Server builders who cool by liquid need a cold plate for a large server processor: a block that sits on the processor and passes its heat to pumped coolant. Technicians fit it inside a crowded server, so nothing may drop off it. It arrives with thermal grease already on its face, and nothing may touch that grease before fitting. Depending on the server, the hoses arrive flat from one end of the plate or the other.

It must mate with:
- the processor package, 75 x 72 mm;
- six M4 studs: four at 103.4 x 50 mm (the long way along the 75 mm side) and two on the cross axis, 84.6 mm apart. Each stands 4 mm above its shoulder, tip level with the processor's top. They are tightened by T20 driver to 1.58 N m;
- our pinned hose fittings: 10 mm mouth, 8 mm seal bore, two 1.6 mm pins 8 mm apart, supply and return side by side at 16.5 mm.

We are a thermal-hardware maker with machining, sheet-metal, fin-forming, brazing and assembly shops. Outside suppliers cast, extrude, mould plastics and rubber, wind springs, finish surfaces and sell standard hardware.

| Target | Value |
| --- | --- |
| Volume | 20,000 a year |
| Heat | 400 W |
| Coolant | water with 25% propylene glycol, 1 l/min, 20 to 65 °C |
| Contact face above coolant inlet | 15 K at most |
| Pressure drop | 0.2 bar at most |
| Pressure | works at 5 bar, tight at 6 bar |
| Total force on processor | 1.1 to 2.6 kN |
| Size unpacked, fasteners included | 130 x 110 x 25 mm at most |
| Mass as shipped | 900 g at most |
| Wetted materials | no aluminium, zinc or plain steel |
| Packing | holds the plate upside down; comes off by hand, under 30 N |

## Design

**What 400 W and 5 bar ask for**

One litre a minute carries about 66 W/K (0.0167 l/s x 1.02 kg/l x 3,900 J/kgK), so the coolant itself warms by 6 K. That leaves 9 K for the copper and the film between metal and liquid.

Pressure is the main structural load. A seal round a fin field of useful size encloses up to 77.2 x 66.8 mm, and 5 bar on that pushes the cover off with 2.55 kN.

The studs are the third problem. At 1.58 N m an M4 thread pulls about 2 kN (1.58 / (0.2 x 0.004)). Six of them would put 12 kN on a processor that allows 2.6 kN, so torque can't set the load.

**Choices weighed**

| Question | Option | Result |
| --- | --- | --- |
| Fins | milled, 1 mm gaps, 2 mm deep | 28 channels give 7,300 mm² at about 1.5 kW/m²K: 37 K in the film. Even twice that coefficient leaves 18 K. Out. |
| | **skived, 0.2 mm gaps, 2 mm high** | 28,900 mm² of fin sides at about 9 kW/m²K: 2 K |
| Flow | end to end | about 0.11 bar in the fins, over half the allowance |
| | **in at the middle, out both ways** | half the speed and half the path: about 0.03 bar |
| Cover | brazed copper | furnace heat softens the plate that must stay flat, and the sockets must be cut from metal |
| | PPS alone | its 2.8 mm roof over a 73 mm span would bow nearly 3 mm at 5 bar |
| | **PPS backed by steel** | 3.04 mm of steel alone bows 0.15 mm |
| Load | nuts tightened solid | 12 kN |
| | **springs and a fixed travel** | 1.37 kN |

The bows are for a simply supported plate: 0.0616 x 0.5 MPa x 73⁴ / (E t³).

**Getting coolant to the middle of the fins**

The base carries 140 fins, 0.2 mm thick at 0.4 mm pitch, on 55.8 x 52 mm. It is 5 mm thick under them, which costs 1.8 K. Two more millimetres would cost another 0.7 K and up to 190 g, where the mass limit leaves 150 g.

Hoses may come from either end, so each end has a supply and a return port. The unused pair needs plugs, which aren't in the model; the buyer must confirm that the hose set brings them. Each supply duct passes over a return gallery that runs round the fins, and opens into a header above their middle. The smallest duct section is about 15.5 mm², so coolant moves at 1.1 m/s.

A rubber flow plate lies on the fin tips. Coolant drops through its 3 mm slot, which crosses every channel, and splits into two streams. A bead on the plate separates the header from the gallery. It is 1.4 mm high in a 0.8 mm gap, so it keeps about 0.4 mm of squeeze when steel and copper bow. Twenty-eight pips reach the header's roof and press the rubber on the fins, so coolant can't skim over them, even in reversed flow.

**Sealing without relying on a stack of tolerances**

A 2 mm O-ring lies in a groove 1.5 mm deep under the manifold, squeezed 25%. Eighteen M3 screws come up through the base into standoffs clinched in the steel plate. Each standoff's foot stops 0.5 mm short of the floor of its counterbore. The manifold therefore seats on the copper, and the groove alone sets the O-ring's squeeze.

At 0.5 N m a screw pulls about 640 N. Pressure asks 142 N of each on average at 5 bar, and 170 N at 6 bar. If the plastic creeps and 30% of the preload goes, 450 N remain.

**Setting the force by travel**

Each load nut slides in the base, held by a clip below and lifted by a spring. Its end stands 2 mm below the contact face. A plain pilot bore, 1.8 mm deep, finds the stud and leaves 2.2 mm of thread to run. The first 0.2 mm land the plate on the processor and the next 2 mm press the spring. Then the nut stops on the stud's shoulder, and further torque only locks the thread.

The spring has 2.1 mm wire, 13 mm outside diameter and two active coils, which gives 76 N/mm. It is pressed 1 mm at rest and 3 mm in service: 228 N each, 1.37 kN in all. The wire bears about 890 MPa, under half the strength of music wire. It works at 9.6 mm and is solid at 8.4 mm, provided its ends are ground; unground it would be solid at 10.5 mm. Four active coils would be gentler, but for the same force and clearance the plate would grow by 4.2 mm and use up the whole 25 mm.

The nut's own shoulder would stop it only after 2.5 mm, so no nut goes solid on the base and the plate floats on its springs.

**Pieces and how they are made at 20,000 a year**

| Piece | Material | Process | What it asks of the shape |
| --- | --- | --- | --- |
| Base | half-hard copper | blank, mill, skive, drill, skim | nothing above the fins' root in the blade's way |
| Manifold | PPS-GF40 | injection mould, a slide at each end | draft, cored thick places, parting through the port axes |
| Flow plate | EPDM | transfer mould | a clean slot, bead away from the parting |
| Top plate | S355 steel, painted | blank, tumble, drill, paint | sharp, bare holes for the clinch |
| Springs, 6 | music wire, zinc flake | coil, grind | clear of solid at full stroke |
| Head washers, 6 | stainless 304 | stamp | a rim wider than the sheet is thick |
| Tray | PET | vacuum form, then press the dimples warm | 4° draft, round corners |

Bought parts are the 80 x 2 EPDM O-ring, 18 standoffs, 18 ISO 10642 M3 x 16 screws, and six each of load nuts, seat washers and DIN 6799 clips.

**Protecting the grease**

The plate ships in a tray. Ledges carry the rebated rim of the base, which leaves the contact face 5.3 mm above the tray's floor and the nuts' ends 3.3 mm above it. Eight dimples reach 1 mm over the base's edge.

**Building it on its back**

1. Clinch the standoffs into the top plate and turn it over.
2. Lower the manifold over them. A peg locates it, and an uneven screw pattern keeps the base from going on turned round.
3. Lay in the O-ring and the flow plate, both in plain sight, then the base, fins down.
4. Drive the screws crosswise and test for leaks.
5. Turn it over and add seat washers, springs, head washers, nuts and clips.
6. Print the grease and snap on the tray.

**Check against the brief**

| Target | Verdict |
| --- | --- |
| 20,000 a year | processes chosen for it; not costed |
| 400 W, face at most 15 K above inlet | to be tested; estimate 10 K (6 coolant, 2 film, 2 copper) with heat spread evenly over the fins |
| 0.2 bar | to be tested; estimate under 0.1 bar |
| 5 bar working, tight at 6 bar | to be tested; screw preload is over three times the pressure's share |
| 1.1 to 2.6 kN | met: 1.37 kN, and 1.6 kN even at the full 2.5 mm stroke |
| 130 x 110 x 25 mm | met: 116.4 x 97.6 x 20.8 mm |
| 900 g | met: about 750 g with the tray |
| Wetted materials | met: copper, PPS and EPDM only |
| Packing | to be tested; estimated pull 16 N, twice the weight |
| Grease untouched | drawn 5.3 mm clear of the tray's floor; a drop test must show that it stays clear |
| Studs, fittings, nothing loose | met for the given sizes: studs 103.4 x 50 and 84.6 mm; ports 16.5 mm apart, 10 mm mouth, 8 mm bore, 1.6 mm pins 8 mm apart; clips keep the nuts captive. The fittings' depth and the pins' distance from the mouth must be asked for |

Weak spots still open:
- Twelve screw countersinks reach about 3 mm in under the package's edges. If the buyer needs contact there, the screw rows must move out.
- The clips of the two middle nuts can come within 0.3 mm of the package's outline. If the package's and studs' tolerances use that up, the clips must be smaller.
- Clamping crowns the contact face by an estimated 0.03 mm, and 5 bar bows it by about 0.04 mm. Grease has to fill that; if the grease can't, the base must be skimmed while clamped or made thicker.
- Only about three turns of thread hold each nut. At 2 kN they shear at about 120 MPa, so the studs' steel grade must be known.
- The spring force follows the studs' height, at 7.6 N a spring for each 0.1 mm. Shoulders nearly 0.6 mm high would leave 1.1 kN, and over 0.5 mm low the nuts would go solid on the base; the buyer has yet to give the tolerance.
- The manifold carries the screws' preload, so creep needs a long hot test.

design.py (build123d, millimetres) builds the pieces and their assembly, and ends with product, the parts list, where each made piece names the folder of its shop programs. Its other words: bodies: what moves as one, the first standing still; joins: how the copies of a body hold; joints: a tree, each at 0 in the pose drawn; holds_by: the pair that keeps a setting, or hand, or load; flexible: thin and springy; stops: copies that meet at the end of a range; springs: their two ends; order: each copy with the way it comes from, and how far; show: about six seconds of the product at work; comes_out: pulls right out; hosted: borne by the machine named in part_of; bends: pressed aside as the other moves; part_of: the larger machine; yearly: how many are made in a year; spec: the ratings, loads, sizes and flows of such a product; tools: tool points with their payload.

FILE: design.py
"""Split-flow liquid cold plate for an SP5 server processor, in its shipping tray."""
from math import cos, radians, tan

from build123d import *


# Tray
TRAY_L, TRAY_W, TRAY_H, TRAY_R = 122, 96, 15, 3
TRAY_WALL = 0.7  # as formed
TRAY_DRAFT, TRAY_BLEND = 4, 1.1
TRAY_LEAN = tan(radians(TRAY_DRAFT))
BAY_W, BAY_Y = 18, 50.7  # bays round the middle nuts
WAIST_W, WAIST_X = 30, 58  # the end walls step in to the base
LEDGE_Z, LEDGE_R, LEDGE_BLEND = 7.1, 2.5, 1.8
SIDE_LEDGE_X, SIDE_LEDGE_Y, END_LEDGE_X = (15.5, 45.5), 40, 50.5
LEDGE_SLOPE = 25  # the ledges' backs slope away from the contact face
SIDE_DIMPLE_X, END_DIMPLE_Y = 37.3, 10
DIMPLE_L, DIMPLE_H, DIMPLE_Z, DIMPLE_CORNER = 7, 3.7, 12.6, 1.3  # its mouth
DIMPLE_R, CATCH_SLOPE, LEAD_SLOPE = 0.3, 35, 45  # its crest, and the angles of its lower and upper flank to the floor
CATCH, TRAY_PLAY = 1, 0.05  # the dimples' reach over the base, and their gap to its edge: about 16 N pull the tray off

# Base; its top face is z = 0 of base and manifold
BASE_L, BASE_W, BASE_R = 113, 92.4, 3
BASE_T, RIM_T = 5, 3.2  # the rim is rebated from below where it lies in the tray
SIDE_REBATE, END_REBATE, REBATE_R = (12, 41.2), (51.5, 18.5), 6  # their inner corners
DECK = LEDGE_Z + TRAY_WALL + RIM_T
EAR_R = 6.5  # a full seat under each spring
SEAT_W, SEAT_DEPTH = 16, 1.5
RECESS_X, RECESS_W, RECESS_DEPTH, RECESS_R = 47.6, 30.6, 1.9, 2.5
LIP_X, LIP_GAP = 54.5, 24.5  # the recess narrows to two lips under the tray's end dimples
TROUGH_X, TROUGH_W = 44.4, 8  # under the port barrels
FIN_T, FIN_PITCH, FIN_H, FIN_L, FINS = 0.2, 0.4, 2, 52, 140
FIELD_L = (FINS - 1) * FIN_PITCH + FIN_T
NUT_HOLE, SCREW_HOLE = 7.4, 3.2
SINK_D, SCREW_SUNK = 7.32, 0.3  # the heads are sunk into the contact face

# The socket's studs, in the order of tightening; the middle springs stand out past the base's sides
STUD_X, STUD_Y, MID_STUD_Y = 51.7, 25, 42.3
STUDS = [(0, -MID_STUD_Y), (0, MID_STUD_Y), (-STUD_X, -STUD_Y), (STUD_X, STUD_Y), (-STUD_X, STUD_Y), (STUD_X, -STUD_Y)]
STUD_WAYS = [-90, 90, 180, 0, 180, 0]  # toward the base's edge

# Outline of top plate and manifold
BODY_L, BODY_W, BODY_H, BODY_R = 87.4, 80.4, 8.3, 1.9
PLATE_T = 3.04
LOBE_X, LOBE_Y, SPRING_NOTCH_R = 47.7, 20, 7.3
NOTCH_X, NOTCH_W, NOTCH_BEVEL, NOTCH_R = 41.1, 9, 2, 1.6
PEG, PEG_D, PEG_HOLE = (-40.5, -34), 2.8, 3.2

# Clamping screws; the outer ones of the long rows key the stack
ROW_Y, KEY_Y, END_X = 36.5, 37, 44.5
PORT_PITCH = 16.5
SCREWS = ([(x, s * ROW_Y) for s in (-1, 1) for x in (-21, -11, 11, 21)]
          + [(x, s * KEY_Y) for s in (-1, 1) for x in (-34.7, 30.5)]
          + [(s * END_X, k * PORT_PITCH) for s in (-1, 1) for k in (-1, 0, 1)])
SCREW_D, SCREW_PITCH, SCREW_L, SCREW_HEAD, SCREW_KEY = 3, 0.5, 16, 6.72, 2  # ISO 10642, from below; 0.5 N m give 640 N
# A standoff's knurled head is pressed 0.6 into the rim of a plain hole; only what stands clear of the steel is drawn
STANDOFF_D, STANDOFF_HEAD, STANDOFF_PROUD = 4.2, 5, 0.1
STANDOFF_L, FOOT_D = 12, 4.5  # its foot pilots the base in a counterbore
FOOT_PLAY = 0.5  # under the foot: the screws seat the manifold on the base, so the groove alone sets the O-ring's squeeze
FOOT_DEPTH = STANDOFF_L - STANDOFF_PROUD - PLATE_T - BODY_H + FOOT_PLAY

# Manifold
PARTING = 4.2  # the height of the ports' axes and of the pockets' floors
DRAFT, ROOT_R = 1, 0.4
SIDE_POCKETS = [(-15.3, 15.3), (16.8, 25.2), (26.7, 39)]
END_POCKET_Y, POCKET_R, NOTCH_WALL = (29.8, 37.4), 1, 1.7
CORINGS_Y, CORING_X = [(-28, -13.5), (-3, 3), (13.5, 28)], 41.2
ROOF_CORINGS_X, ROOF_CORING_Y = [(1, 9), (11, 19), (21, 28)], (18.5, 29.8)  # shallow ones over the gallery
END_ROOF_CORING_X = (30, 40)
RELIEF_Y, RELIEF_DEEP, RELIEF_H, RELIEF_R = (23, 33.4), 2.5, 1.8, 0.8
STANDOFF_HOLE = 4.6
ROOM_L, ROOM_W, ROOM_H, ROOM_R, ROOM_WALL = 70, 59.6, 3.8, 5, 2  # one level roof, so that air leaves by the return ducts
HEADER_L, HEADER_W, HEADER_H, HEADER_R = 56, 33, 5.5, 2
# Ducts, each section as x, diameter, floor and roof; the supply's floor rises over the gallery
SUPPLY_DUCT = [(42.7, 7.7, 2.6, 7.25), (36, 7.58, 4.6, 7.19), (24, 7.37, 4.71, 7.08)]
RETURN_DUCT = [SUPPLY_DUCT[0], (31.5, 7.5, 2.7, 7.15)]
DUCT_R = 0.5

# Ports: the maker's own socket for pinned O-ring fittings; supply at +y, return at -y
PORT_Y, PORT_X = PORT_PITCH / 2, 51.6
BLOCK_W, BLOCK_T, BLOCK_TOP, BLOCK_FOOT = 12, 3.4, 10.4, -1.7
WEB_X, WEB_T = 50.5, 1
BARREL_D, BARREL_X, NECK_D, NECK_X = 10.8, 43.5, 9.8, 41.7
MOUTH_D, BORE_D, BORE_LEAD = 10, 8, 0.5
BORE_X = SUPPLY_DUCT[0][0]  # the bore's floor
PIN_D, PIN_PITCH, PIN_SINK = 1.6, 8, 2.6
MARK_DEPTH, MARK_BAR = 0.4, 0.8
KEYWAY_W, KEYWAY_L = 1.4, 2.8  # open underneath, where its floor would be too thin to fill

# Seals
CORD, GROOVE_W, GROOVE_DEPTH, GROOVE_LIP = 2, 2.6, 1.5, 1  # squeezed 25%, and stretched 2% onto the groove's inner wall
MAT_T, SCALLOP_L, SCALLOP_Y = 1, 52, 19.5
SLOT_L, SLOT_W, SLOT_R = FIELD_L - FIN_T, 3, 0.5  # across every channel
SKIRT_T, SKIRT_PLAY, SKIRT_LEAD = 2.4, 0.3, 0.5
MAT_L = FIELD_L + 2 * (SKIRT_PLAY + SKIRT_T)
BEAD_W, BEAD_GAP, BEAD_SQUEEZE = 1.5, 0.75, 0.6  # it keeps 0.4 of its squeeze when 5 bar bow the stack
PIP_D, PIP_SQUEEZE, PIP_GRID, PIP_PLAY = 2.4, 0.4, (8.5, 7, 6, 4), 0.3

# Load nuts and springs
HEAD_D, HEAD_H, HEAD_CHAMFER, DISH_D, DISH_DEPTH = 13, 2, 0.3, 7.2, 1
T20_OUTER, T20_INNER, T20_FLUTE_R, T20_DEPTH = 3.95, 2.85, 0.7, 2.4  # ISO 10664
GUIDE_D, SHANK_D, TAIL = 8.4, 7, 1.3
STUD_D, STUD_PITCH, STUD_DEPTH = 4, 0.7, 7  # M4, on a stud that stands 4 over its shoulder
PILOT_D, PILOT_DEPTH = 4.3, 1.8  # finds the stud, and leaves 2.2 of thread to run: less than the stroke
CLIP_BORE, CLIP_D, CLIP_T, CLIP_GAP, CLIP_PLAY = 6, 12, 0.7, 5.3, 0.05  # DIN 6799
SHIM_T, WASHER_T = 0.5, 1.21
SHIM_BORE, WASHER_BORE = 7.06, 8.6
WIRE, SPRING_L, COILS = 2.1, 11.6, 2  # ends closed and ground, solid at 8.4
SPRING_FREE = 12.6  # 76 N/mm: 76 N at rest, and 230 N after 2, where the stud's shoulder stops the nut
STROKE = 2.5  # to the nut's own shoulder: 0.5 more than in service, so that the base floats on its springs
SPRING_Z = SHIM_T - SEAT_DEPTH
HEAD_Z = SPRING_Z + SPRING_L + WASHER_T
CLIP_Z = -BASE_T - CLIP_T

# The tray's four walls: turn, place of the dimples along the wall, reach of the base
TRAY_WALLS = [*[(turn, END_DIMPLE_Y, BASE_L / 2) for turn in (0, 180)],
              *[(turn, SIDE_DIMPLE_X, BASE_W / 2) for turn in (90, 270)]]

UP = (Align.CENTER, Align.CENTER, Align.MIN)
DOWN = (Align.CENTER, Align.CENTER, Align.MAX)


def panel(xs, ys, radius=0):
    """A rectangle between two x and two y, with round corners."""
    size = abs(xs[1] - xs[0]), abs(ys[1] - ys[0])
    with BuildSketch() as sketch:
        with Locations((sum(xs) / 2, sum(ys) / 2)):
            RectangleRounded(*size, radius) if radius else Rectangle(*size)
    return sketch.sketch


def quartered(sketch):
    """The faces of a sketch and of its mirror images about both axes."""
    half = [*sketch.faces(), *sketch.mirror(Plane.YZ).faces()]
    return half + [face.mirror(Plane.XZ) for face in half]


def drafted(faces, z0, z1, angle=DRAFT):
    """Prisms on these faces from z0 to z1, narrowing toward z1."""
    root = Plane((0, 0, z0), z_dir=(0, 0, z1 - z0))
    prisms = [Solid.extrude(Pos(0, 0, z0) * face, (0, 0, z1 - z0)) for face in faces]
    return [prism.draft(prism.faces().sort_by(Axis.Z)[1:-1], root, angle) for prism in prisms]


def ledge(width, back, front, inset):
    """The hollow under a ledge, open toward +x: so wide at its top, from its back at the floor to the wall over its front."""
    top, lean = LEDGE_Z + inset, tan(radians(LEDGE_SLOPE))
    back, front = back - inset / cos(radians(LEDGE_SLOPE)), front - inset
    with BuildPart() as hollow:
        with BuildSketch(Plane.XZ) as profile:
            Polygon((back - TRAY_H * lean, -TRAY_H), (TRAY_L, -TRAY_H), (TRAY_L, 2 * TRAY_H), (front + TRAY_H * TRAY_LEAN, 2 * TRAY_H),
                    (front - (TRAY_H - top) * TRAY_LEAN, top), (back + top * lean, top), align=None)
            inner, outer = profile.vertices().group_by(Axis.Y)[1].sort_by(Axis.X)
            fillet(inner, LEDGE_R + inset)
            fillet(outer, TRAY_BLEND - inset)
        extrude(amount=width / 2 + inset, both=True)
        draft(hollow.faces().filter_by(Axis.Y), Plane.XY.offset(top), TRAY_DRAFT)
        rim = [edge for face in hollow.faces().sort_by(Axis.Y)[::len(hollow.faces()) - 1] for edge in face.edges()]
        fillet([e for e in rim if abs(e.center().Z - TRAY_H / 2) < TRAY_H and e.center().X < TRAY_L - 1], LEDGE_BLEND + inset)
    return hollow.part


def dimple(inset):
    """The hollow of a dimple, placed from the top edge of the base; the wall lies toward +x."""
    skin, catch, lead = DIMPLE_R + TRAY_WALL, radians(CATCH_SLOPE), radians(LEAD_SLOPE)
    with BuildPart() as hollow:
        with BuildSketch(Plane.XZ):
            with Locations((skin - CATCH, (skin + TRAY_PLAY) / cos(catch) + (CATCH - skin) * tan(catch))):
                Polygon((0, 0), (TRAY_R, -TRAY_R * tan(catch)), (TRAY_R, TRAY_R * tan(lead)), align=None)
            offset(amount=DIMPLE_R + inset)
        extrude(amount=DIMPLE_L, both=True)
        with BuildSketch(Plane.YZ):
            with Locations((0, DIMPLE_Z - DECK)):
                RectangleRounded(DIMPLE_L + 2 * inset, DIMPLE_H + 2 * inset, DIMPLE_CORNER + inset)
        extrude(amount=TRAY_R, both=True, mode=Mode.INTERSECT)
    return hollow.part


def creases(part):
    """A solid's edges that are still sharp, but for those of its top face."""
    def sharp(edge):
        a, b = (face.normal_at(edge @ 0.5) for face in part.faces() if edge in face.edges())
        return a.dot(b) < 0.9
    return (part.edges() - part.faces().sort_by(Axis.Z)[-1].edges()).filter_by(sharp)


def tray_form(inset, walls=TRAY_WALLS):
    """The tray as a solid: its outside, or at inset TRAY_WALL the room in it; these walls have dimples."""
    side = ledge(SIDE_LEDGE_X[1] - SIDE_LEDGE_X[0], SIDE_LEDGE_Y, TRAY_W, inset)
    end = ledge(WAIST_W + 2 * (TRAY_H - LEDGE_Z - inset) * TRAY_LEAN, END_LEDGE_X, WAIST_X, inset)
    with BuildSketch() as plan:
        Rectangle(TRAY_L - 2 * inset, TRAY_W - 2 * inset)
        Rectangle(BAY_W - 2 * inset, 2 * (BAY_Y - inset))
    with BuildPart() as form:
        add(drafted(plan.faces(), TRAY_H, inset, TRAY_DRAFT))
        upright = form.edges().filter_by(lambda e: abs(e.tangent_at().Z) > 0.9)
        fillet([e for e in upright if abs(e.center().X) > BAY_W], TRAY_R - inset)
        fillet(form.edges().filter_by(lambda e: abs(e.center().X) < BAY_W and e.is_interior), TRAY_BLEND + inset)
        add([Rot(Z=turn) * end for turn in (0, 180)], mode=Mode.SUBTRACT)
        add([Rot(Z=turn) * Pos(0, s * sum(SIDE_LEDGE_X) / 2) * side for turn in (90, 270) for s in (-1, 1)], mode=Mode.SUBTRACT)
        fillet(creases(form.part), TRAY_BLEND - inset)
        for turn, along, edge in walls:
            add([Rot(Z=turn) * Pos(edge, s * along, DECK) * dimple(inset) for s in (-1, 1)], mode=Mode.SUBTRACT)
    return form.part


def make_tray():
    """Shipping tray of one formed skin: the base lies on its ledges, under eight snap dimples."""
    with BuildPart() as tray:
        add(tray_form(0))
        add(tray_form(TRAY_WALL), mode=Mode.SUBTRACT)
    return tray.part


def base_outline():
    with BuildSketch() as outline:
        Rectangle(BASE_L, BASE_W)
        with Locations(*[Location(stud, way + 180) for stud, way in zip(STUDS, STUD_WAYS)]):
            Circle(EAR_R)
        fillet(outline.vertices(), BASE_R)
    return outline.sketch


def spring_seats():
    with BuildSketch() as seats:
        for stud, way in zip(STUDS, STUD_WAYS):
            with Locations(Location(stud, way) * Pos(SEAT_W / 2, 0)):
                SlotCenterToCenter(SEAT_W, SEAT_W)
    return seats.sketch


def port_recesses():
    with BuildSketch() as recesses:
        add(panel((RECESS_X, LIP_X), (-RECESS_W / 2, RECESS_W / 2), RECESS_R))
        add(panel((RECESS_X, BASE_L), (-LIP_GAP / 2, LIP_GAP / 2)))
        with Locations(*[(TROUGH_X + TROUGH_W / 2, y) for y in (-PORT_Y, PORT_Y)]):
            SlotCenterToCenter(TROUGH_W, TROUGH_W)
        mirror(about=Plane.YZ)
    return recesses.sketch


def rebates():
    with BuildSketch() as rebate:
        add(quartered(panel((SIDE_REBATE[0], BASE_L), (SIDE_REBATE[1], BASE_W), REBATE_R)))
        add(panel((END_REBATE[0], BASE_L), (-END_REBATE[1], END_REBATE[1]), REBATE_R))
        mirror(about=Plane.YZ)
    return rebate.sketch


def make_base():
    """Copper plate with skived microchannels that run along y."""
    with BuildPart() as base:
        extrude(base_outline(), -BASE_T, dir=(0, 0, 1))
        extrude(spring_seats(), -SEAT_DEPTH, dir=(0, 0, 1), mode=Mode.SUBTRACT)
        extrude(port_recesses(), -RECESS_DEPTH, dir=(0, 0, 1), mode=Mode.SUBTRACT)
        extrude(Pos(0, 0, -BASE_T) * rebates(), BASE_T - RIM_T, dir=(0, 0, 1), mode=Mode.SUBTRACT)
        with Locations(*STUDS):
            Hole(NUT_HOLE / 2)
        with Locations(*SCREWS):
            Hole(FOOT_D / 2, FOOT_DEPTH)
        with Locations(*[Location((x, y, -BASE_T), (180, 0, 0)) for x, y in SCREWS]):
            CounterSinkHole(SCREW_HOLE / 2, SINK_D / 2, counter_sink_angle=90)
        with GridLocations(FIN_PITCH, 0, FINS, 1):
            Box(FIN_T, FIN_L, FIN_H, align=UP)
    return base.part


def make_flow_plate():
    """Rubber cap on the fins: coolant drops through its slot, splits, and rises at its scalloped edges."""
    with BuildPart() as mat:
        with BuildSketch():
            Rectangle(MAT_L, FIN_L)
            with GridLocations(0, FIN_L, 1, 2):
                Ellipse(SCALLOP_L / 2, FIN_L / 2 - SCALLOP_Y, mode=Mode.SUBTRACT)
            RectangleRounded(SLOT_L, SLOT_W, SLOT_R, mode=Mode.SUBTRACT)
        extrude(amount=MAT_T)
        with BuildSketch():  # skirts beside the outermost fins stand on the base and carry the bead's ends
            with GridLocations(MAT_L - SKIRT_T, 0, 2, 1):
                Rectangle(SKIRT_T, FIN_L)
        extrude(amount=-FIN_H)
        chamfer(mat.edges().group_by(Axis.Z)[0].filter_by(Axis.Y).sort_by(Axis.X)[1:3], SKIRT_LEAD)
        with BuildSketch(Plane.XY.offset(MAT_T)):  # dividing seal round the header
            for grow, mode in ((BEAD_GAP + BEAD_W, Mode.ADD), (BEAD_GAP, Mode.SUBTRACT)):
                RectangleRounded(HEADER_L + 2 * grow, HEADER_W + 2 * grow, HEADER_R + grow, mode=mode)
        extrude(amount=ROOM_H - FIN_H - MAT_T + BEAD_SQUEEZE)
        # Pips bear on the header's roof and hold the rubber on the fins, whichever way the coolant runs; four centre it in the header
        inset = PIP_D + 2 * PIP_PLAY
        with BuildSketch(Plane.XY.offset(MAT_T)):
            with Locations(*GridLocations(*PIP_GRID), *GridLocations(HEADER_L - inset, HEADER_W - inset, 2, 2)):
                Circle(PIP_D / 2)
        extrude(amount=HEADER_H - FIN_H - MAT_T + PIP_SQUEEZE)
    return mat.part


def seal_line(grow=0):
    """The inner wall of the perimeter seal's groove as a face, grown by so much all round."""
    out = GROOVE_LIP + grow
    return panel((-ROOM_L / 2 - out, ROOM_L / 2 + out), (-ROOM_W / 2 - out, ROOM_W / 2 + out), ROOM_R + out).face()


def make_o_ring():
    path = seal_line(CORD / 2).outer_wire()
    with BuildPart() as ring:
        with BuildSketch(Plane(path @ 0, z_dir=path % 0)):
            Circle(CORD / 2)
        sweep(path=path)
    return ring.part


def body_outline():
    """The outline that manifold and top plate share."""
    with BuildSketch() as outline:
        Rectangle(BODY_L, BODY_W)
        Rectangle(2 * LOBE_X, 2 * LOBE_Y)
        with Locations(*STUDS[:2]):
            Circle(SPRING_NOTCH_R, mode=Mode.SUBTRACT)
        fillet(outline.vertices(), BODY_R)
    return outline.sketch


def coolant_rooms():
    """What the core forms in the manifold: the return gallery round the fins, and the supply header over them."""
    with BuildPart() as rooms:
        for length, width, radius, floor, roof in ((ROOM_L, ROOM_W, ROOM_R, 0, ROOM_H), (HEADER_L, HEADER_W, HEADER_R, ROOM_H, HEADER_H)):
            add(drafted(panel((-length / 2, length / 2), (-width / 2, width / 2), radius).faces(), floor, roof))
            fillet(rooms.edges().group_by(Axis.Z)[-1], ROOT_R)
    return rooms.part


def port_bores(side):
    """What a slide forms at one end: two sockets and their ducts."""
    step = PORT_X - BLOCK_T + BORE_LEAD / 2
    slope = tan(radians(DRAFT / 2))
    with BuildPart() as bores:
        for y, sections in ((PORT_Y, SUPPLY_DUCT), (-PORT_Y, RETURN_DUCT)):
            with BuildSketch(Plane.XY.shift_origin((0, y, 0)).offset(PARTING)):
                Polygon(*[(side * x, r) for x, r in (
                    (PORT_X, 0), (PORT_X, MOUTH_D / 2), (step, MOUTH_D / 2 - BLOCK_T * slope), (step, BORE_D / 2 + BORE_LEAD),
                    (step - 2 * BORE_LEAD, BORE_D / 2), (BORE_X, BORE_D / 2 - (step - BORE_X) * slope), (BORE_X, 0))], align=None)
            revolve(axis=Axis((0, y, PARTING), (1, 0, 0)))
            for x, d, floor, roof in sections:
                with BuildSketch(Plane.YZ.offset(side * x)) as section:
                    with Locations(Location((y, PARTING), 90)):
                        Circle(d / 2)
                    add(panel((y - d, y + d), (floor, roof)), mode=Mode.INTERSECT)
                    fillet(section.vertices(), DUCT_R)
            loft(ruled=True)
    return bores.part

def make_manifold():
    """Housing over the fins, with a supply and a return port at each end."""
    back_x, back_y = ROOM_L / 2 + ROOM_WALL, ROOM_W / 2 + ROOM_WALL
    with BuildSketch() as outline:
        add(body_outline())
        Rectangle(2 * WEB_X, PORT_PITCH + BLOCK_W)
    with BuildSketch() as pockets:
        for xs in SIDE_POCKETS:
            add(panel(xs, (back_y, MID_STUD_Y), POCKET_R))
        add(panel((back_x, BODY_L), END_POCKET_Y, POCKET_R))
        mirror(about=Plane.YZ)
        mirror(about=Plane.XZ)
        with Locations(*STUDS[:2]):
            Circle(SPRING_NOTCH_R + NOTCH_WALL, mode=Mode.SUBTRACT)
    corings = [panel((s * back_x, s * CORING_X), ys, POCKET_R).face() for s in (-1, 1) for ys in CORINGS_Y]
    roof_corings = [face for xs in ROOF_CORINGS_X for face in quartered(panel(xs, ROOF_CORING_Y, POCKET_R))]
    roof_corings += [Rot(Z=turn) * panel(END_ROOF_CORING_X, ys, POCKET_R).face() for turn in (0, 180) for ys in CORINGS_Y]
    relief = panel((BODY_L / 2 - RELIEF_DEEP, BODY_L), RELIEF_Y, POCKET_R)
    blocks = quartered(panel((PORT_X - BLOCK_T, PORT_X), (PORT_Y - BLOCK_W / 2, PORT_Y + BLOCK_W / 2)))
    webs = [panel((s * (WEB_X - WEB_T), s * WEB_X), (-PORT_Y, PORT_Y)).face() for s in (-1, 1)]
    with BuildPart() as manifold:
        add(drafted(outline.faces(), PARTING, BODY_H))
        cuts = drafted([*pockets.faces(), *corings], BODY_H, PARTING)
        cuts += drafted(roof_corings, BODY_H, ROOM_H + BODY_H - HEADER_H)
        add([cut.fillet(ROOT_R, cut.edges().group_by(Axis.Z)[0]) for cut in cuts], mode=Mode.SUBTRACT)
        add(drafted(outline.faces(), PARTING, 0))
        add([cut.fillet(RELIEF_R, cut.edges().group_by(Axis.Z)[-1]) for cut in drafted(quartered(relief), 0, RELIEF_H)], mode=Mode.SUBTRACT)
        add(drafted(blocks + webs, PARTING, BLOCK_TOP) + drafted(blocks, PARTING, BLOCK_FOOT))
        for d, x in ((BARREL_D, BARREL_X), (NECK_D, NECK_X)):
            for s in (-1, 1):
                with BuildSketch(Plane.YZ.offset(s * x)):
                    with Locations((-PORT_Y, PARTING), (PORT_Y, PARTING)):
                        Circle(d / 2)
                extrude(amount=s * (PORT_X - BLOCK_T / 2 - x))
        with Locations((*PEG, PARTING)):
            Cone(PEG_HOLE / 2, PEG_D / 2, BODY_H + PLATE_T - PARTING, align=UP)
        add([coolant_rooms(), port_bores(-1), port_bores(1)], mode=Mode.SUBTRACT)
        extrude(seal_line(GROOVE_W) - seal_line(), GROOVE_DEPTH, dir=(0, 0, 1), mode=Mode.SUBTRACT)
        with Locations(*SCREWS):
            Hole(STANDOFF_HOLE / 2)
        with GridLocations(2 * PORT_X - BLOCK_T, PORT_PITCH, 2, 2):
            with Locations((0, 0, BLOCK_TOP)):
                Cylinder(PIN_SINK / 2, MARK_DEPTH, align=DOWN, mode=Mode.SUBTRACT)  # field for the flow mark
                with GridLocations(0, PIN_PITCH, 1, 2):
                    CounterSinkHole(PIN_D / 2, PIN_SINK / 2, counter_sink_angle=90)
        with Locations((0, PORT_Y, BLOCK_TOP)), GridLocations(2 * PORT_X - BLOCK_T, 0, 2, 1):
            Box(PIN_SINK, MARK_BAR, MARK_DEPTH, align=DOWN)  # a bar across its field tells the supply from the return
        with Locations((0, 0, BLOCK_FOOT)), GridLocations(2 * PORT_X, PORT_PITCH, 2, 2):
            Box(2 * KEYWAY_L, KEYWAY_W, -BLOCK_FOOT, align=UP, mode=Mode.SUBTRACT)  # keyway, outside the fitting's seal
    return manifold.part


def plate_outline():
    with BuildSketch() as notch:
        add(panel((NOTCH_X, BODY_L), (PORT_Y - NOTCH_W / 2, PORT_Y + NOTCH_W / 2)))
        chamfer(notch.vertices().group_by(Axis.X)[0], NOTCH_BEVEL)
    with BuildSketch() as outline:
        add(body_outline())
        add(quartered(notch.sketch), mode=Mode.SUBTRACT)
        fillet(outline.vertices().filter_by(lambda v: abs(v.Y) < PORT_PITCH), NOTCH_R)
    return outline.sketch


def make_top_plate():
    """Steel plate that backs the manifold's roof; the standoffs' holes are left sharp for the clinch."""
    with BuildPart() as plate:
        extrude(plate_outline(), PLATE_T, dir=(0, 0, 1))
        with Locations(*SCREWS):
            Hole(STANDOFF_D / 2)
        with Locations(PEG):
            Hole(PEG_HOLE / 2)
    return plate.part


def make_standoff():
    """The origin lies in the plate's top face."""
    with BuildPart() as standoff:
        Cylinder(STANDOFF_HEAD / 2, STANDOFF_PROUD, align=UP)
        Cylinder(STANDOFF_D / 2, STANDOFF_L - STANDOFF_PROUD, align=DOWN)
        Hole(SCREW_D / 2)
    return standoff.part


def make_screw():
    with BuildPart() as screw:
        Cylinder(SCREW_D / 2, SCREW_L, align=DOWN)
        chamfer(screw.edges().sort_by(Axis.Z)[0], SCREW_D / 10)
        Cone(SCREW_D / 2, SCREW_HEAD / 2, (SCREW_HEAD - SCREW_D) / 2, align=DOWN)
        with BuildSketch():
            RegularPolygon(SCREW_KEY / 2, 6, major_radius=False)
        extrude(amount=-SCREW_D / 2, mode=Mode.SUBTRACT)
    return screw.part


def make_load_nut():
    """Captive shoulder nut; the origin lies under its head."""
    groove_z = CLIP_Z - HEAD_Z
    with BuildPart() as nut:
        Cylinder(HEAD_D / 2, HEAD_H, align=UP)
        chamfer(nut.edges().filter_by(GeomType.CIRCLE), HEAD_CHAMFER)
        Cylinder(GUIDE_D / 2, WASHER_T + SPRING_L - STROKE, align=DOWN)
        Cylinder(SHANK_D / 2, TAIL - groove_z, align=DOWN)
        with BuildSketch(Plane.XY.offset(groove_z)):
            Circle(SHANK_D)
            Circle(CLIP_BORE / 2, mode=Mode.SUBTRACT)
        extrude(amount=CLIP_T + CLIP_PLAY, mode=Mode.SUBTRACT)
        with Locations((0, 0, groove_z - TAIL)):
            Cylinder(STUD_D / 2, STUD_DEPTH, align=UP, mode=Mode.SUBTRACT)
            Cylinder(PILOT_D / 2, PILOT_DEPTH, align=UP, mode=Mode.SUBTRACT)
        with Locations((0, 0, HEAD_H)):
            Hole(DISH_D / 2, DISH_DEPTH)
        with BuildSketch(Plane.XY.offset(HEAD_H - DISH_DEPTH)):
            Circle(T20_OUTER / 2)
            with PolarLocations(T20_INNER / 2 + T20_FLUTE_R, 6):
                Circle(T20_FLUTE_R, mode=Mode.SUBTRACT)
        extrude(amount=-T20_DEPTH, mode=Mode.SUBTRACT)
    return nut.part


def make_clip():
    with BuildPart() as clip:
        with BuildSketch():
            Circle(CLIP_D / 2)
            Circle(CLIP_BORE / 2, mode=Mode.SUBTRACT)
            add(panel((-CLIP_D, 0), (-CLIP_GAP / 2, CLIP_GAP / 2)), mode=Mode.SUBTRACT)
        extrude(amount=CLIP_T)
    return clip.part


def ring(bore, height):
    with BuildPart() as part:
        Cylinder(HEAD_D / 2, height, align=UP)
        Hole(bore / 2)
    return part.part


def make_spring():
    return ring(HEAD_D - 2 * WIRE, SPRING_L)


def make_head_washer():
    return ring(WASHER_BORE, WASHER_T)


def make_seat_washer():
    return ring(SHIM_BORE, SHIM_T)


def at_studs(z, piece):
    return [Location((x, y, DECK + z), (0, 0, way)) * piece for (x, y), way in zip(STUDS, STUD_WAYS)]


if __name__ == "__main__":
    standoff, screw = make_standoff(), make_screw()
    assembly = Compound(children=[
        Location((0, 0, 0)) * make_tray(),  # Tray-1
        Location((0, 0, DECK)) * make_base(),  # Base-1
        Location((0, 0, DECK + FIN_H)) * make_flow_plate(),  # Flow plate-1
        Location((0, 0, DECK + GROOVE_DEPTH / 2)) * make_o_ring(),  # O-ring-1
        Location((0, 0, DECK)) * make_manifold(),  # Manifold-1
        Location((0, 0, DECK + BODY_H)) * make_top_plate(),  # Top plate-1
        *[Location((x, y, DECK + BODY_H + PLATE_T)) * standoff for x, y in SCREWS],  # Standoff
        *[Location((x, y, DECK - BASE_T + SCREW_SUNK), (180, 0, 0)) * screw for x, y in SCREWS],  # Screw
        *at_studs(-SEAT_DEPTH, make_seat_washer()),  # Seat washer
        *at_studs(SPRING_Z, make_spring()),  # Spring
        *at_studs(SPRING_Z + SPRING_L, make_head_washer()),  # Head washer
        *at_studs(HEAD_Z, make_load_nut()),  # Load nut
        *at_studs(CLIP_Z, make_clip()),  # Clip
    ])


def copies(name, count):
    return [f"{name}-{k + 1}" for k in range(count)]


NUTS = range(1, len(STUDS) + 1)
STANDOFFS, CLAMP_SCREWS = copies("Standoff", len(SCREWS)), copies("Screw", len(SCREWS))
NUT_END = CLIP_Z - TAIL - HEAD_Z
ABOVE, BELOW = {"from": [0, 0, 1], "travel": 30}, {"from": [0, 0, -1], "travel": 30}

product = {
    "name": "Liquid cold plate for a server processor",
    "yearly": 20000,
    "part_of": "liquid-cooled server",
    "pieces": {
        "Tray": {"folder": "tray", "material": "PET", "finish": "#5f8582 plastic", "flexible": True},
        "Base": {"folder": "base", "material": "copper", "finish": "copper"},  # half hard; it ships with grease on its contact face
        "Flow plate": {"folder": "flow_plate", "material": "rubber EPDM", "finish": "black rubber"},
        "O-ring": {"bought": "O-ring 80 x 2 EPDM", "material": "rubber EPDM", "finish": "black rubber"},  # round as sold
        "Manifold": {"folder": "manifold", "material": "PPS-GF40", "finish": "#b4b8cc plastic"},
        "Top plate": {"folder": "top_plate", "material": "structural steel S355", "finish": "#96605e paint"},
        "Standoff": {"bought": f"self-clinching standoff M{SCREW_D} x {STANDOFF_L}, close-to-edge, round knurled head, through thread, hardened stainless",
                     "material": "stainless steel", "finish": "stainless steel", "grams": 0.8,
                     "threads": [{"male": False, "d": SCREW_D, "pitch": SCREW_PITCH,
                                  "from": [0, 0, STANDOFF_PROUD - STANDOFF_L], "to": [0, 0, STANDOFF_PROUD]}]},
        "Screw": {"bought": f"ISO10642 M{SCREW_D}x{SCREW_L}", "finish": "#a5452d paint"},  # zinc-plated, with red thread lock on the thread
        "Seat washer": {"bought": "shim ring 7 x 13 x 0.5, stainless, DIN 988", "material": "stainless steel", "finish": "stainless steel"},
        "Spring": {"folder": "spring", "material": "spring steel", "finish": "zinc steel"},
        "Head washer": {"folder": "head_washer", "material": "stainless steel 304", "finish": "stainless steel"},
        "Load nut": {"bought": "captive heat-sink shoulder nut M4, T20, for socket SP5", "material": "steel", "finish": "nickel",
                     "grams": 8, "hosted": True,
                     "threads": [{"male": False, "d": STUD_D, "pitch": STUD_PITCH,
                                  "from": [0, 0, NUT_END + PILOT_DEPTH], "to": [0, 0, NUT_END + STUD_DEPTH]}]},
        "Clip": {"bought": f"DIN6799 {CLIP_BORE}"},
    },
    "bodies": {
        "tray": ["Tray-1"],
        "plate": ["Base-1", "Flow plate-1", "O-ring-1", "Manifold-1", "Top plate-1", *STANDOFFS, *CLAMP_SCREWS,
                  *copies("Seat washer", len(STUDS)), *copies("Spring", len(STUDS))],
        **{f"nut {k}": [f"Load nut-{k}", f"Head washer-{k}", f"Clip-{k}"] for k in NUTS},
    },
    "joins": [*[[name, "Top plate-1", "press"] for name in STANDOFFS], *[[f"Clip-{k}", f"Load nut-{k}", "snap"] for k in NUTS]],
    "joints": [
        {"name": "unpack", "type": "slide", "on": "tray", "moves": "plate", "at": [0, 0, DECK], "axis": [0, 0, 1], "range": [0, 25],
         "comes_out": True, "holds_by": ["Tray-1", "Base-1"]},
        # Each nut screws down an M4 stud of the host's socket, 0.7 a turn; the slide is its travel in the base
        *[{"name": f"tighten {k}", "type": "slide", "on": "plate", "moves": f"nut {k}", "at": [x, y, DECK], "axis": [0, 0, -1],
           "range": [0, STROKE]} for k, (x, y) in zip(NUTS, STUDS)],
    ],
    "stops": [{"joint": "unpack", "at": 0, "between": ["Base-1", "Tray-1"]},
              *[{"joint": f"tighten {k}", "at": 0, "between": [f"Clip-{k}", "Base-1"]} for k in NUTS],
              *[{"joint": f"tighten {k}", "at": STROKE, "between": [f"Load nut-{k}", f"Seat washer-{k}"]} for k in NUTS]],
    "bends": [["Tray-1", "Base-1"]],
    "springs": [{"copy": f"Spring-{k}", "from": ["plate", [x, y, DECK + SPRING_Z]], "to": [f"nut {k}", [x, y, DECK + SPRING_Z + SPRING_L]]}
                for k, (x, y) in zip(NUTS, STUDS)],
    # The wet stack is built on its back, so that groove and header face up and both seals stay in sight until the base closes them
    "order": [
        {"put": ["Top plate-1"]},
        {"put": STANDOFFS, **ABOVE},
        *[{"put": [name], **BELOW} for name in ("Manifold-1", "O-ring-1", "Flow plate-1", "Base-1")],
        {"put": CLAMP_SCREWS, **BELOW},
        *[{"put": copies(name, len(STUDS)), **ABOVE} for name in ("Seat washer", "Spring", "Head washer", "Load nut")],
        *[{"put": [f"Clip-{k}"], "from": list(Vector(1, 0, 0).rotate(Axis.Z, way)), "travel": 15} for k, way in zip(NUTS, STUD_WAYS)],
        {"put": ["Tray-1"], **BELOW},
    ],
    # In service the socket's studs stop the nuts after 2 of the stroke
    "show": [{"move": {"unpack": 25}, "seconds": 1.5},
             *[{"move": {f"tighten {k}": STROKE}, "seconds": 0.5} for k in NUTS],
             {"move": {f"tighten {k}": 0 for k in NUTS}, "seconds": 0.7},
             {"move": {"unpack": 0}, "seconds": 1}],
    "spec": {
        "size": [TRAY_L, 2 * BAY_Y, DECK + HEAD_Z + HEAD_H],
        "grams": 750,
        "watts": 400,
        "mates": [["Load nut-1", "M4"]],
        "loads": [{"in": "Manifold-1", "bar": 5}],
        # The motor is a T20 torque driver, by hand or power, whose 1.58 N m give about 2000 N on the stud
        "work": [{"drive": f"tighten {k}", "by": "motor", "out": f"tighten {k}", "travel": STROKE, "newtons": 268, "rated": 2000}
                 for k in NUTS],
        "loop": {"of": "PG25", "lpm": 1, "bar": 5},
        # One end is piped at a time; the hose set plugs the other two ports
        "flows": [{"of": "PG25", "bar": 5, "lpm": 1, "in": [x, PORT_Y, DECK + PARTING], "out": [x, -PORT_Y, DECK + PARTING]}
                  for x in (LOBE_X - 1, 1 - LOBE_X)],
        "swap": {"pull": [0, 0, 1], "grip": "Manifold-1", "tools": True, "undo": copies("Load nut", len(STUDS))},
    },
}
